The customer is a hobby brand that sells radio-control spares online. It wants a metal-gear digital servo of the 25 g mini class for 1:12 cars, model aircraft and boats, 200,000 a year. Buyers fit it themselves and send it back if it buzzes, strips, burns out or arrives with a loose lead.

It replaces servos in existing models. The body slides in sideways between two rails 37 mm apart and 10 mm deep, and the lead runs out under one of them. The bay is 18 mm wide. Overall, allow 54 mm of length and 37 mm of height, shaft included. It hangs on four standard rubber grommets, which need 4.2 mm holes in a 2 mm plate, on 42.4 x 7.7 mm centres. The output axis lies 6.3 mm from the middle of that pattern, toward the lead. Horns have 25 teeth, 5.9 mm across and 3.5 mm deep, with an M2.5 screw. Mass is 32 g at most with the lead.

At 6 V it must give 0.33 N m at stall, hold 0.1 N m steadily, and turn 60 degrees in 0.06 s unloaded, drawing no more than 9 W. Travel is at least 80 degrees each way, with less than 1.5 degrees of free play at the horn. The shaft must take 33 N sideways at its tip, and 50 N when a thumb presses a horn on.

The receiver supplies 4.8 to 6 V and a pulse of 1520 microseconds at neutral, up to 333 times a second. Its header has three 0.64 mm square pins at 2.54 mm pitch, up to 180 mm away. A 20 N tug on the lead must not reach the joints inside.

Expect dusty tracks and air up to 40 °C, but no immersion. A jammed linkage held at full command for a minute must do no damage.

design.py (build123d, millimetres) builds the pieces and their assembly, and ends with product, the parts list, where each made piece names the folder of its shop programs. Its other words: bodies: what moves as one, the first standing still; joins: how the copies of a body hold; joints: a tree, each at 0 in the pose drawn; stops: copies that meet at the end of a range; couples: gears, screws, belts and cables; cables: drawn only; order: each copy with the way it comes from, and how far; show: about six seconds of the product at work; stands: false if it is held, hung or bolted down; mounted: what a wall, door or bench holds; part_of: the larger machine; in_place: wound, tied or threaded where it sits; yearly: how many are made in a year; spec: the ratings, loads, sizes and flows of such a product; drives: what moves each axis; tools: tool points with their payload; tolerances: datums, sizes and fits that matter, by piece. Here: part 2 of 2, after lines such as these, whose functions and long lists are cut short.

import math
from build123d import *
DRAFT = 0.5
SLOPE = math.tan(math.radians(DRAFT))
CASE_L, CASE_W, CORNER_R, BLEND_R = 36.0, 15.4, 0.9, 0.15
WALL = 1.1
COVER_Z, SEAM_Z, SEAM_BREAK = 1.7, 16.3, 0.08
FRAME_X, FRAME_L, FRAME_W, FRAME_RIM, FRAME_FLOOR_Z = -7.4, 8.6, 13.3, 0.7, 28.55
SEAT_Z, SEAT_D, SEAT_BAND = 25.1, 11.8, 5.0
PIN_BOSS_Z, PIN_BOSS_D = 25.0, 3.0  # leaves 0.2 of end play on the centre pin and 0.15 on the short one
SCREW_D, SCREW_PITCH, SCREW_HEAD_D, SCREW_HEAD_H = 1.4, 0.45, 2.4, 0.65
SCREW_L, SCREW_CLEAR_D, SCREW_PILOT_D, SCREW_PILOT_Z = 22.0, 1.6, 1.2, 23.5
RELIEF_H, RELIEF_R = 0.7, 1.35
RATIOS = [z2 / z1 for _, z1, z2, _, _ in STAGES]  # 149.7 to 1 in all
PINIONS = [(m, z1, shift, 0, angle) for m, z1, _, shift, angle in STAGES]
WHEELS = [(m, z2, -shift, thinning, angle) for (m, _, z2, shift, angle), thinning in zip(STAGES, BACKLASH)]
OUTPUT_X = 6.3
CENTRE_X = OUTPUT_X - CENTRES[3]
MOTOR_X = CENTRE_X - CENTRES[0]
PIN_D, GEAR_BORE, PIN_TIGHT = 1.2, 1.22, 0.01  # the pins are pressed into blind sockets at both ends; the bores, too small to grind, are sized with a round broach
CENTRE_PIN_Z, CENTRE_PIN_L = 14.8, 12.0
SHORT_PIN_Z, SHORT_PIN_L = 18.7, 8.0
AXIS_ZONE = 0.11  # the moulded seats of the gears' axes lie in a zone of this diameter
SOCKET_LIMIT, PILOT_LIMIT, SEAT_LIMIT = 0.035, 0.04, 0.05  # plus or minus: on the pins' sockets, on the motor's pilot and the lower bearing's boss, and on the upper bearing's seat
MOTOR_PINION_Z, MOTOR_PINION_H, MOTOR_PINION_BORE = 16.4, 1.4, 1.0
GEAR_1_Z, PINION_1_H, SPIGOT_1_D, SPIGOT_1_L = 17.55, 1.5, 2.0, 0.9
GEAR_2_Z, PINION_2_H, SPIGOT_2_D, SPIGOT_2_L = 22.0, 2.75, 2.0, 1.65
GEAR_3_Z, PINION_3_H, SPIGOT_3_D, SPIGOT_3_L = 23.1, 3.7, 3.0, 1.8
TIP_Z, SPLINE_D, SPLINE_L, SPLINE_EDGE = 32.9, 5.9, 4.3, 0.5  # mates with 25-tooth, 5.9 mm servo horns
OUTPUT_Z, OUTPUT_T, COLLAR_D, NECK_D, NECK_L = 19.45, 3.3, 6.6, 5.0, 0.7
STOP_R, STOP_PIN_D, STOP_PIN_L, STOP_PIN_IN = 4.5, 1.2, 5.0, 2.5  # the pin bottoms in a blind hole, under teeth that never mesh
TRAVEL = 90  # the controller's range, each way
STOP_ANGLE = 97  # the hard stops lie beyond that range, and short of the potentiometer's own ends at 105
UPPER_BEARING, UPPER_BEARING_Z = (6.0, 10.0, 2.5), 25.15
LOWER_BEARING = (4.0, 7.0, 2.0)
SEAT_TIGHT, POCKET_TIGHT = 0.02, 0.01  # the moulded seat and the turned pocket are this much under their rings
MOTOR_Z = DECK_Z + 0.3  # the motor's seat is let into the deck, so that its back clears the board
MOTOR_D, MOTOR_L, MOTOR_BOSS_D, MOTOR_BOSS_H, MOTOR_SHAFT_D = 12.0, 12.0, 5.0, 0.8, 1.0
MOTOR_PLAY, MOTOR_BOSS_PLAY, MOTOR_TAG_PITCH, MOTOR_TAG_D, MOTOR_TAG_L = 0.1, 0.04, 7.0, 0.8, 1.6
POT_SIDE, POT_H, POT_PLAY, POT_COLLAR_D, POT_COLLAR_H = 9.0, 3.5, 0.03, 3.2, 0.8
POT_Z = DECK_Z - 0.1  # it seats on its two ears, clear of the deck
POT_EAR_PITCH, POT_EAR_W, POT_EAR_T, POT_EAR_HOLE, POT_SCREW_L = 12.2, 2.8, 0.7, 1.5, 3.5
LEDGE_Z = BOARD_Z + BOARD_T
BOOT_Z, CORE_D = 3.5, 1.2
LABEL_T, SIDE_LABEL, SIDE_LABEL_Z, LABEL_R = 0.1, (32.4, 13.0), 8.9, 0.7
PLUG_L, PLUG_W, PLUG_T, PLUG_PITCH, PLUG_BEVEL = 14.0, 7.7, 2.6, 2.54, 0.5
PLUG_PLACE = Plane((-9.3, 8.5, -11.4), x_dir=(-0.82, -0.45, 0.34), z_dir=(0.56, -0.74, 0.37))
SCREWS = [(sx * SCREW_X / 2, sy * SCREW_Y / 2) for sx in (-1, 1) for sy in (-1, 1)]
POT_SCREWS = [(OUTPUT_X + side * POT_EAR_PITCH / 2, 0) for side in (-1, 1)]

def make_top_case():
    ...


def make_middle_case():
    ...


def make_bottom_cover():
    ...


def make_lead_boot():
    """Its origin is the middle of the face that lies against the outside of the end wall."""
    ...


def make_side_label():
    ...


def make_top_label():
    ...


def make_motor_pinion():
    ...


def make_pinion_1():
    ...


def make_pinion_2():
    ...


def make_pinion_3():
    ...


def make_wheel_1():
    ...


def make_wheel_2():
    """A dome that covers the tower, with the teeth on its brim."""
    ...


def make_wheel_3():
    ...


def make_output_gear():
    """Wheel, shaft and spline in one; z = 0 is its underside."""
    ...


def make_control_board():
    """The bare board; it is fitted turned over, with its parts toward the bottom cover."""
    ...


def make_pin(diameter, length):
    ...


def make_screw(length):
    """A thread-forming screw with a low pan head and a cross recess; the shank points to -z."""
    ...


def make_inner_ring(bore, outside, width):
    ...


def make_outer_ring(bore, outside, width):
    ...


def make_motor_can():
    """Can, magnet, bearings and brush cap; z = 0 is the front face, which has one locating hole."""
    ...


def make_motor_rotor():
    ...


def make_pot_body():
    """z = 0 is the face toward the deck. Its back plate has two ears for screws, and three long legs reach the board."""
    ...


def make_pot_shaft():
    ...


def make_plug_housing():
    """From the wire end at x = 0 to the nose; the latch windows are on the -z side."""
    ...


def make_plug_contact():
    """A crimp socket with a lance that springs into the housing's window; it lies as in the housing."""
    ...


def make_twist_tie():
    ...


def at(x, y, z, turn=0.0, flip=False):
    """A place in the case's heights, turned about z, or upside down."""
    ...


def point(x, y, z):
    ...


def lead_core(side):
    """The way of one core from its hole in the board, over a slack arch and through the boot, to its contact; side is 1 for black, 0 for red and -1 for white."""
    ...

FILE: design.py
if __name__ == "__main__":
    case_screw, pot_screw, contact = make_screw(SCREW_L), make_screw(POT_SCREW_L), make_plug_contact()
    plug_place = at(0, 0, 0) * PLUG_PLACE.location
    label_y = -CASE_W / 2 + SLOPE * (SIDE_LABEL_Z - COVER_Z)
    assembly = Compound(children=[
        at(0, 0, 0) * make_middle_case(),  # Middle case-1
        at(0, 0, 0) * make_top_case(),  # Top case-1
        at(0, 0, 0) * make_bottom_cover(),  # Bottom cover-1
        *[at(x, y, RELIEF_H, flip=True) * case_screw for x, y in SCREWS],  # Case screw
        at(OUTPUT_X, 0, OUTPUT_Z) * make_output_gear(),  # Output gear-1
        at(OUTPUT_X + STOP_R, 0, OUTPUT_Z + STOP_PIN_IN - STOP_PIN_L) * make_pin(STOP_PIN_D, STOP_PIN_L),  # Stop pin-1
        at(OUTPUT_X, 0, UPPER_BEARING_Z) * make_inner_ring(*UPPER_BEARING),  # Upper bearing inner ring-1
        at(OUTPUT_X, 0, UPPER_BEARING_Z) * make_outer_ring(*UPPER_BEARING),  # Upper bearing outer ring-1
        at(OUTPUT_X, 0, OUTPUT_Z) * make_inner_ring(*LOWER_BEARING),  # Lower bearing inner ring-1
        at(OUTPUT_X, 0, OUTPUT_Z) * make_outer_ring(*LOWER_BEARING),  # Lower bearing outer ring-1
        at(CENTRE_X, 0, CENTRE_PIN_Z) * make_pin(PIN_D, CENTRE_PIN_L),  # Centre pin-1
        at(MOTOR_X, 0, SHORT_PIN_Z) * make_pin(PIN_D, SHORT_PIN_L),  # Short pin-1
        at(CENTRE_X, 0, GEAR_1_Z, 180 / WHEELS[0][1]) * make_wheel_1(),  # Wheel 1-1
        at(CENTRE_X, 0, GEAR_1_Z) * make_pinion_1(),  # Pinion 1-1
        at(MOTOR_X, 0, GEAR_2_Z, 180 / WHEELS[1][1]) * make_wheel_2(),  # Wheel 2-1
        at(MOTOR_X, 0, GEAR_2_Z) * make_pinion_2(),  # Pinion 2-1
        at(CENTRE_X, 0, GEAR_3_Z, 180 / WHEELS[2][1], flip=True) * make_wheel_3(),  # Wheel 3-1
        at(CENTRE_X, 0, GEAR_3_Z, 180 / PINIONS[3][1], flip=True) * make_pinion_3(),  # Pinion 3-1
        at(MOTOR_X, 0, MOTOR_Z) * make_motor_can(),  # Motor can-1
        at(MOTOR_X, 0, MOTOR_Z) * make_motor_rotor(),  # Motor rotor-1
        at(MOTOR_X, 0, MOTOR_PINION_Z) * make_motor_pinion(),  # Motor pinion-1
        at(OUTPUT_X, 0, POT_Z) * make_pot_body(),  # Potentiometer-1
        at(OUTPUT_X, 0, POT_Z) * make_pot_shaft(),  # Potentiometer shaft-1
        *[at(x, y, POT_Z - POT_H, flip=True) * pot_screw for x, y in POT_SCREWS],  # Potentiometer screw
        at(0, 0, LEDGE_Z, flip=True) * make_control_board(),  # Control board-1
        at(CASE_L / 2, 0, BOOT_Z) * make_lead_boot(),  # Lead boot-1
        Location(point(0, label_y, SIDE_LABEL_Z), (90 - DRAFT, 0, 0)) * make_side_label(),  # Side label-1
        at(FRAME_X, 0, FRAME_FLOOR_Z) * make_top_label(),  # Top label-1
        plug_place * make_plug_housing(),  # Plug housing-1
        *[plug_place * Location((0, side * PLUG_PITCH, 0)) * contact for side in (1, 0, -1)],  # Plug contact
        at(0, 0, 0) * make_twist_tie(),  # Twist tie-1
    ])

BLACK = "#1b1b1c plastic"
MOTOR = "coreless DC motor 12 x 12, knurled 1 mm shaft, 6 V, 27,500 rpm, 3.1 mN m and 1.6 A at stall"
POT = "servo potentiometer 5 kOhm, 9 mm, 210 degrees, split 2 mm shaft with two flats, two ears, long solder legs"
UPPER, LOWER = "ball bearing MR106, 6 x 10 x 2.5", "ball bearing MR74, 4 x 7 x 2"
forming = lambda length: [{"male": True, "d": SCREW_D, "pitch": -SCREW_PITCH, "from": [0, 0, 0], "to": [0, 0, -length]}]
hinge = lambda name, x, z, **more: {"name": name, "type": "hinge", "on": "case", "moves": name, "at": point(x, 0, z), "axis": [0, 0, 1], **more}
axis_seat = lambda x, z, d, limit: {"at": [round(x, 3), 0, round(z, 3)], "d": round(d, 3), "size": [-limit, limit], "position": AXIS_ZONE}
SEAM_FACE = [0, (CASE_W - WALL) / 2, SEAM_Z]
ABOVE, BELOW = [0, 0, 1], [0, 0, -1]

product = {
    "name": "Mini digital servo, 25 g, metal gears",
    "yearly": 200000,
    "pieces": {
        "Top case": {"folder": "top_case", "material": "PA6-GF30", "finish": BLACK},
        "Middle case": {"folder": "middle_case", "material": "PA6-GF30", "finish": BLACK},
        "Bottom cover": {"folder": "bottom_cover", "material": "PA6-GF30", "finish": BLACK},
        "Output gear": {"folder": "output_gear", "material": "brass C360", "finish": "brass"},
        "Wheel 1": {"folder": "wheel_1", "material": "brass C360", "finish": "brass"},
        "Wheel 2": {"folder": "wheel_2", "material": "brass C360", "finish": "brass"},
        "Wheel 3": {"folder": "wheel_3", "material": "alloy steel 42CrMo4", "finish": "steel"},
        "Motor pinion": {"folder": "motor_pinion", "material": "brass C360", "finish": "brass"},
        "Pinion 1": {"folder": "pinion_1", "material": "case-hardening steel 16MnCr5", "finish": "steel"},
        "Pinion 2": {"folder": "pinion_2", "material": "case-hardening steel 16MnCr5", "finish": "steel"},
        "Pinion 3": {"folder": "pinion_3", "material": "case-hardening steel 16MnCr5", "finish": "steel"},
        "Control board": {"folder": "control_board", "material": "FR4", "finish": "green plastic"},
        "Lead boot": {"folder": "lead_boot", "material": "TPE", "finish": "black rubber"},
        "Side label": {"folder": "side_label", "material": "PET", "finish": "#202022 plastic"},
        "Top label": {"folder": "top_label", "material": "PET", "finish": "#202022 plastic"},
        "Case screw": {"bought": "thread-forming screw 1.4 x 22, low pan head, cross recess", "material": "steel", "finish": "blackened steel", "threads": forming(SCREW_L)},
        "Potentiometer screw": {"bought": "thread-forming screw 1.4 x 3.5, low pan head, cross recess", "material": "steel", "finish": "zinc steel", "threads": forming(POT_SCREW_L)},
        "Centre pin": {"bought": "hardened and ground dowel pin 1.2 x 12", "material": "bearing steel 100Cr6", "finish": "steel"},
        "Short pin": {"bought": "hardened and ground dowel pin 1.2 x 8", "material": "bearing steel 100Cr6", "finish": "steel"},
        "Stop pin": {"bought": "coiled spring pin ISO 8750, 1.2 x 5", "material": "steel", "finish": "steel"},
        "Upper bearing inner ring": {"bought": UPPER, "material": "bearing steel 100Cr6", "finish": "steel", "grams": 0.17},
        "Upper bearing outer ring": {"bought": UPPER, "material": "bearing steel 100Cr6", "finish": "steel", "grams": 0.38},
        "Lower bearing inner ring": {"bought": LOWER, "material": "bearing steel 100Cr6", "finish": "steel", "grams": 0.08},
        "Lower bearing outer ring": {"bought": LOWER, "material": "bearing steel 100Cr6", "finish": "steel", "grams": 0.17},
        "Motor can": {"bought": MOTOR, "material": "steel", "finish": "zinc steel", "grams": 6.2},
        "Motor rotor": {"bought": MOTOR, "material": "copper", "finish": "copper", "grams": 0.8},  # its shaft is steel
        "Potentiometer": {"bought": POT, "material": "PBT-GF30", "finish": "green plastic", "grams": 0.7},
        "Potentiometer shaft": {"bought": POT, "material": "brass", "finish": "brass", "grams": 0.3},
        "Plug housing": {"bought": "JR servo plug housing, 3 ways at 2.54", "material": "PA6", "finish": "#3c3c3e plastic", "grams": 0.25},
        "Plug contact": {"bought": "crimp socket contact for 0.64 square pins, 3 A", "material": "phosphor bronze", "finish": "gold", "grams": 0.08},
        "Twist tie": {"bought": "twist tie, plastic-coated soft wire", "material": "PVC", "finish": "#2c2c2e plastic", "grams": 0.1},  # its core is steel
    },
    "bodies": {
        "case": ["Middle case-1"],
        "output": ["Output gear-1", "Stop pin-1", "Upper bearing inner ring-1", "Lower bearing outer ring-1", "Potentiometer shaft-1"],
        "gear 3": ["Wheel 3-1", "Pinion 3-1"],
        "gear 2": ["Wheel 2-1", "Pinion 2-1"],
        "gear 1": ["Wheel 1-1", "Pinion 1-1"],
        "rotor": ["Motor rotor-1", "Motor pinion-1"],
    },
    "joins": [
        *([f"Pinion {k}-1", f"Wheel {k}-1", "press"] for k in (1, 2, 3)),
        ["Motor rotor-1", "Motor pinion-1", "press"],
        ["Stop pin-1", "Output gear-1", "press"],
        *([pin, part, "press"] for pin in ("Centre pin-1", "Short pin-1") for part in ("Middle case-1", "Top case-1")),
        ["Potentiometer shaft-1", "Output gear-1", "press"],  # the split blade springs into its socket and pulls out by hand
        # The bearings' rings are push fits, kept in place by shoulders and the closed case
        ["Upper bearing inner ring-1", "Output gear-1", "press"],
        ["Lower bearing outer ring-1", "Output gear-1", "press"],
        ["Upper bearing outer ring-1", "Top case-1", "press"],
        ["Lower bearing inner ring-1", "Middle case-1", "press"],
        ["Motor can-1", "Middle case-1", "glue"],
        ["Motor can-1", "Control board-1", "solder"],
        ["Potentiometer-1", "Control board-1", "solder"],
        ["Side label-1", "Middle case-1", "glue"],
        ["Top label-1", "Top case-1", "glue"],
        *([f"Plug contact-{k}", "Plug housing-1", "snap"] for k in (1, 2, 3)),
    ],
    "joints": [
        hinge("output", OUTPUT_X, UPPER_BEARING_Z, range=[-TRAVEL, TRAVEL]),
        hinge("gear 3", CENTRE_X, GEAR_3_Z),
        hinge("gear 2", MOTOR_X, GEAR_2_Z),
        hinge("gear 1", CENTRE_X, GEAR_1_Z),
        hinge("rotor", MOTOR_X, MOTOR_Z),
    ],
    "stops": [{"joint": "output", "at": end, "between": ["Stop pin-1", "Middle case-1"]} for end in (-STOP_ANGLE, STOP_ANGLE)],
    "couples": [
        {"follows": "gear 3", "drive": "output", "ratio": -RATIOS[3], "between": ["Pinion 3-1", "Output gear-1"]},
        {"follows": "gear 2", "drive": "gear 3", "ratio": -RATIOS[2], "between": ["Pinion 2-1", "Wheel 3-1"]},
        {"follows": "gear 1", "drive": "gear 2", "ratio": -RATIOS[1], "between": ["Pinion 1-1", "Wheel 2-1"]},
        {"follows": "rotor", "drive": "gear 1", "ratio": -RATIOS[0], "between": ["Motor pinion-1", "Wheel 1-1"]},
    ],
    # At 6 V, with 0.3 ohm in lead, contacts, bridge and shunt, the motor stalls at 1.48 A and 2.87 mN m: x 149.7 x 0.77 efficiency = 0.33 N m (3.4 kgf cm); 0.26 N m at 4.8 V.
    # Driving the unloaded train it runs at 25,200 rpm: 60 degrees in 0.06 s.
    "drives": [{"joint": "output", "by": ["Motor can-1", "Motor rotor-1"], "rated": 0.1, "peak": 0.33, "speed": 1000, "brake": False}],
    # The load acts on the horn that the user fits, 0.5 kg at 20 mm for the rated torque; the tool point is the spline
    "tools": [{"on": "Output gear-1", "at": point(OUTPUT_X, 0, TIP_Z), "payload_kg": 0.5}],
    # Supply: 4.8 to 6 V from the receiver, 1.5 A at stall; red and black cores (26 AWG, 3 A contacts) to J1.2 and J1.1.
    # Logic rail: 3.3 V from regulator U2, under 10 mA; it feeds controller U1, the level shifters and the potentiometer's track.
    # Motor: two half bridges, Q1 to Q4 (5 A), each on one line of U1, with dead time in their gate circuits; they drive either way or brake. Its two tags are soldered into the board at M1.
    # Motor current: shunt R1 under the bridge, to U1's converter. U1 chops at 1 kHz, and the ironless winding takes each pulse in full.
    # When the output has stood for 1 s above a mean of 0.8 A, or 10 s above 0.25 A, U1 folds the mean back to 0.2 A (1.1 W in the winding) until the output moves or the command reverses.
    # Potentiometer: its three legs are soldered into the board at RV1, the wiper to U1's converter. Command pulse: white core to J1.3, through R3 to U1.
    # U1 clips commands to the range, brakes ahead of the target and before any reversal, and holds the supply current to 1.5 A; its neutral is stored at the final test, midway between the stops. Its program is not listed
    # The cores are soldered through the board and crimped in the contacts. There is no holding brake, fan or stop button: taking the supply away stops it.
    "cables": [{"d": CORE_D, "finish": finish, "through": lead_core(side)} for side, finish in ((1, "black plastic"), (0, "#e0303a plastic"), (-1, "white plastic"))],
    "order": [
        {"put": ["Middle case-1"]},
        {"put": ["Centre pin-1", "Short pin-1"], "from": ABOVE, "travel": 12},
        {"group": "motor", "steps": [{"put": ["Motor can-1", "Motor rotor-1"]}, {"put": ["Motor pinion-1"], "from": ABOVE, "travel": 4}]},
        {"put": ["@motor"], "from": BELOW, "travel": 20},
        {"group": "gear 1", "steps": [{"put": ["Wheel 1-1"]}, {"put": ["Pinion 1-1"], "from": ABOVE, "travel": 4}]},
        {"put": ["@gear 1"], "from": ABOVE, "travel": 12},
        {"group": "gear 2", "steps": [{"put": ["Wheel 2-1"]}, {"put": ["Pinion 2-1"], "from": ABOVE, "travel": 4}]},
        {"put": ["@gear 2"], "from": ABOVE, "travel": 12},
        {"group": "gear 3", "steps": [{"put": ["Wheel 3-1"]}, {"put": ["Pinion 3-1"], "from": BELOW, "travel": 4}]},
        {"group": "output", "steps": [
            {"put": ["Output gear-1"]},
            {"put": ["Stop pin-1"], "from": BELOW, "travel": 5},
            {"put": ["Lower bearing inner ring-1", "Lower bearing outer ring-1"], "from": BELOW, "travel": 5},
            {"put": ["@gear 3"], "from": [-1, 0, 0], "travel": 8}]},
        # One gripper has the spline and the other the rim of wheel 3; they come down side by side, and the centre pin takes gear 3 before anything else meets
        {"put": ["@output"], "from": ABOVE, "travel": 12},
        {"put": ["Upper bearing inner ring-1", "Upper bearing outer ring-1"], "from": ABOVE, "travel": 10},
        {"put": ["Top case-1"], "from": ABOVE, "travel": 20},
        # The potentiometer comes at mid-travel, and the output is held there by its spline while the blade enters
        {"put": ["Potentiometer-1", "Potentiometer shaft-1"], "from": BELOW, "travel": 26},
        {"put": ["Potentiometer screw-1", "Potentiometer screw-2"], "from": BELOW, "travel": 16},
        # The lead is already through the boot and soldered to the board; tags and legs are soldered from outside, once the board lies on its ledges
        {"put": ["Lead boot-1", "Control board-1"], "from": BELOW, "travel": 8},
        {"put": ["Bottom cover-1"], "from": BELOW, "travel": 6},
        {"put": [f"Case screw-{k}" for k in (1, 2, 3, 4)], "from": BELOW, "travel": 25},
        {"put": ["Side label-1"], "from": [0, -1, 0], "travel": 5},
        {"put": ["Top label-1"], "from": ABOVE, "travel": 5},
        {"put": [f"Plug contact-{k}" for k in (1, 2, 3)], "from": BELOW, "travel": 5},
        {"put": ["Plug housing-1"], "from": list(PLUG_PLACE.x_dir), "travel": PLUG_L},
        {"put": ["Twist tie-1"], "in_place": "tied"},  # round the lead, which alone carries it
    ],
    "show": [
        {"move": {"output": TRAVEL}, "seconds": 1.2},
        {"move": {"output": -TRAVEL}, "seconds": 2},
        {"move": {"output": 60}, "seconds": 1.2},
        {"move": {"output": -30}, "seconds": 0.8},
        {"move": {"output": 0}, "seconds": 0.8},
    ],
    # Both cases are measured from the seam, the centre pin's socket and the output bearing's seat
    "tolerances": {
        "Middle case": {"datums": [SEAM_FACE, [CENTRE_X + PIN_D / 2, 0, CENTRE_PIN_Z + 1], [OUTPUT_X + LOWER_BEARING[0] / 2, 0, OUTPUT_Z + 1]], "features": [
            *(axis_seat(x, z + 1, PIN_D - PIN_TIGHT, SOCKET_LIMIT) for x, z in ((CENTRE_X, CENTRE_PIN_Z), (MOTOR_X, SHORT_PIN_Z))),
            axis_seat(MOTOR_X, MOTOR_Z + MOTOR_BOSS_H / 2, MOTOR_BOSS_D + MOTOR_BOSS_PLAY, PILOT_LIMIT),
            axis_seat(OUTPUT_X, OUTPUT_Z + 1, LOWER_BEARING[0], PILOT_LIMIT)]},
        "Top case": {"datums": [SEAM_FACE, [CENTRE_X + PIN_D / 2, 0, PIN_BOSS_Z + 1], [OUTPUT_X + UPPER_BEARING[1] / 2, 0, SEAT_Z + 1]], "features": [
            *(axis_seat(x, PIN_BOSS_Z + 1, PIN_D - PIN_TIGHT, SOCKET_LIMIT) for x in (CENTRE_X, MOTOR_X)),
            axis_seat(OUTPUT_X, SEAT_Z + 1, UPPER_BEARING[1] - SEAT_TIGHT, SEAT_LIMIT)]},
    },
    "stands": False,  # it is screwed down by its ears
    "mounted": ["Top case-1"],
    "part_of": "radio-controlled model",
    "spec": {"grams": 29, "volts": 6, "watts": 9, "loads": [
        {"joint": "output", "newton_metres": 0.33},
        {"on": "Output gear-1", "newtons": 33, "way": [0, 1, 0], "at": point(OUTPUT_X, 0, TIP_Z)},  # stall force on a 10 mm horn
        {"on": "Output gear-1", "newtons": 50, "way": BELOW, "at": point(OUTPUT_X, 0, TIP_Z)}]},  # a thumb pressing a horn on
}
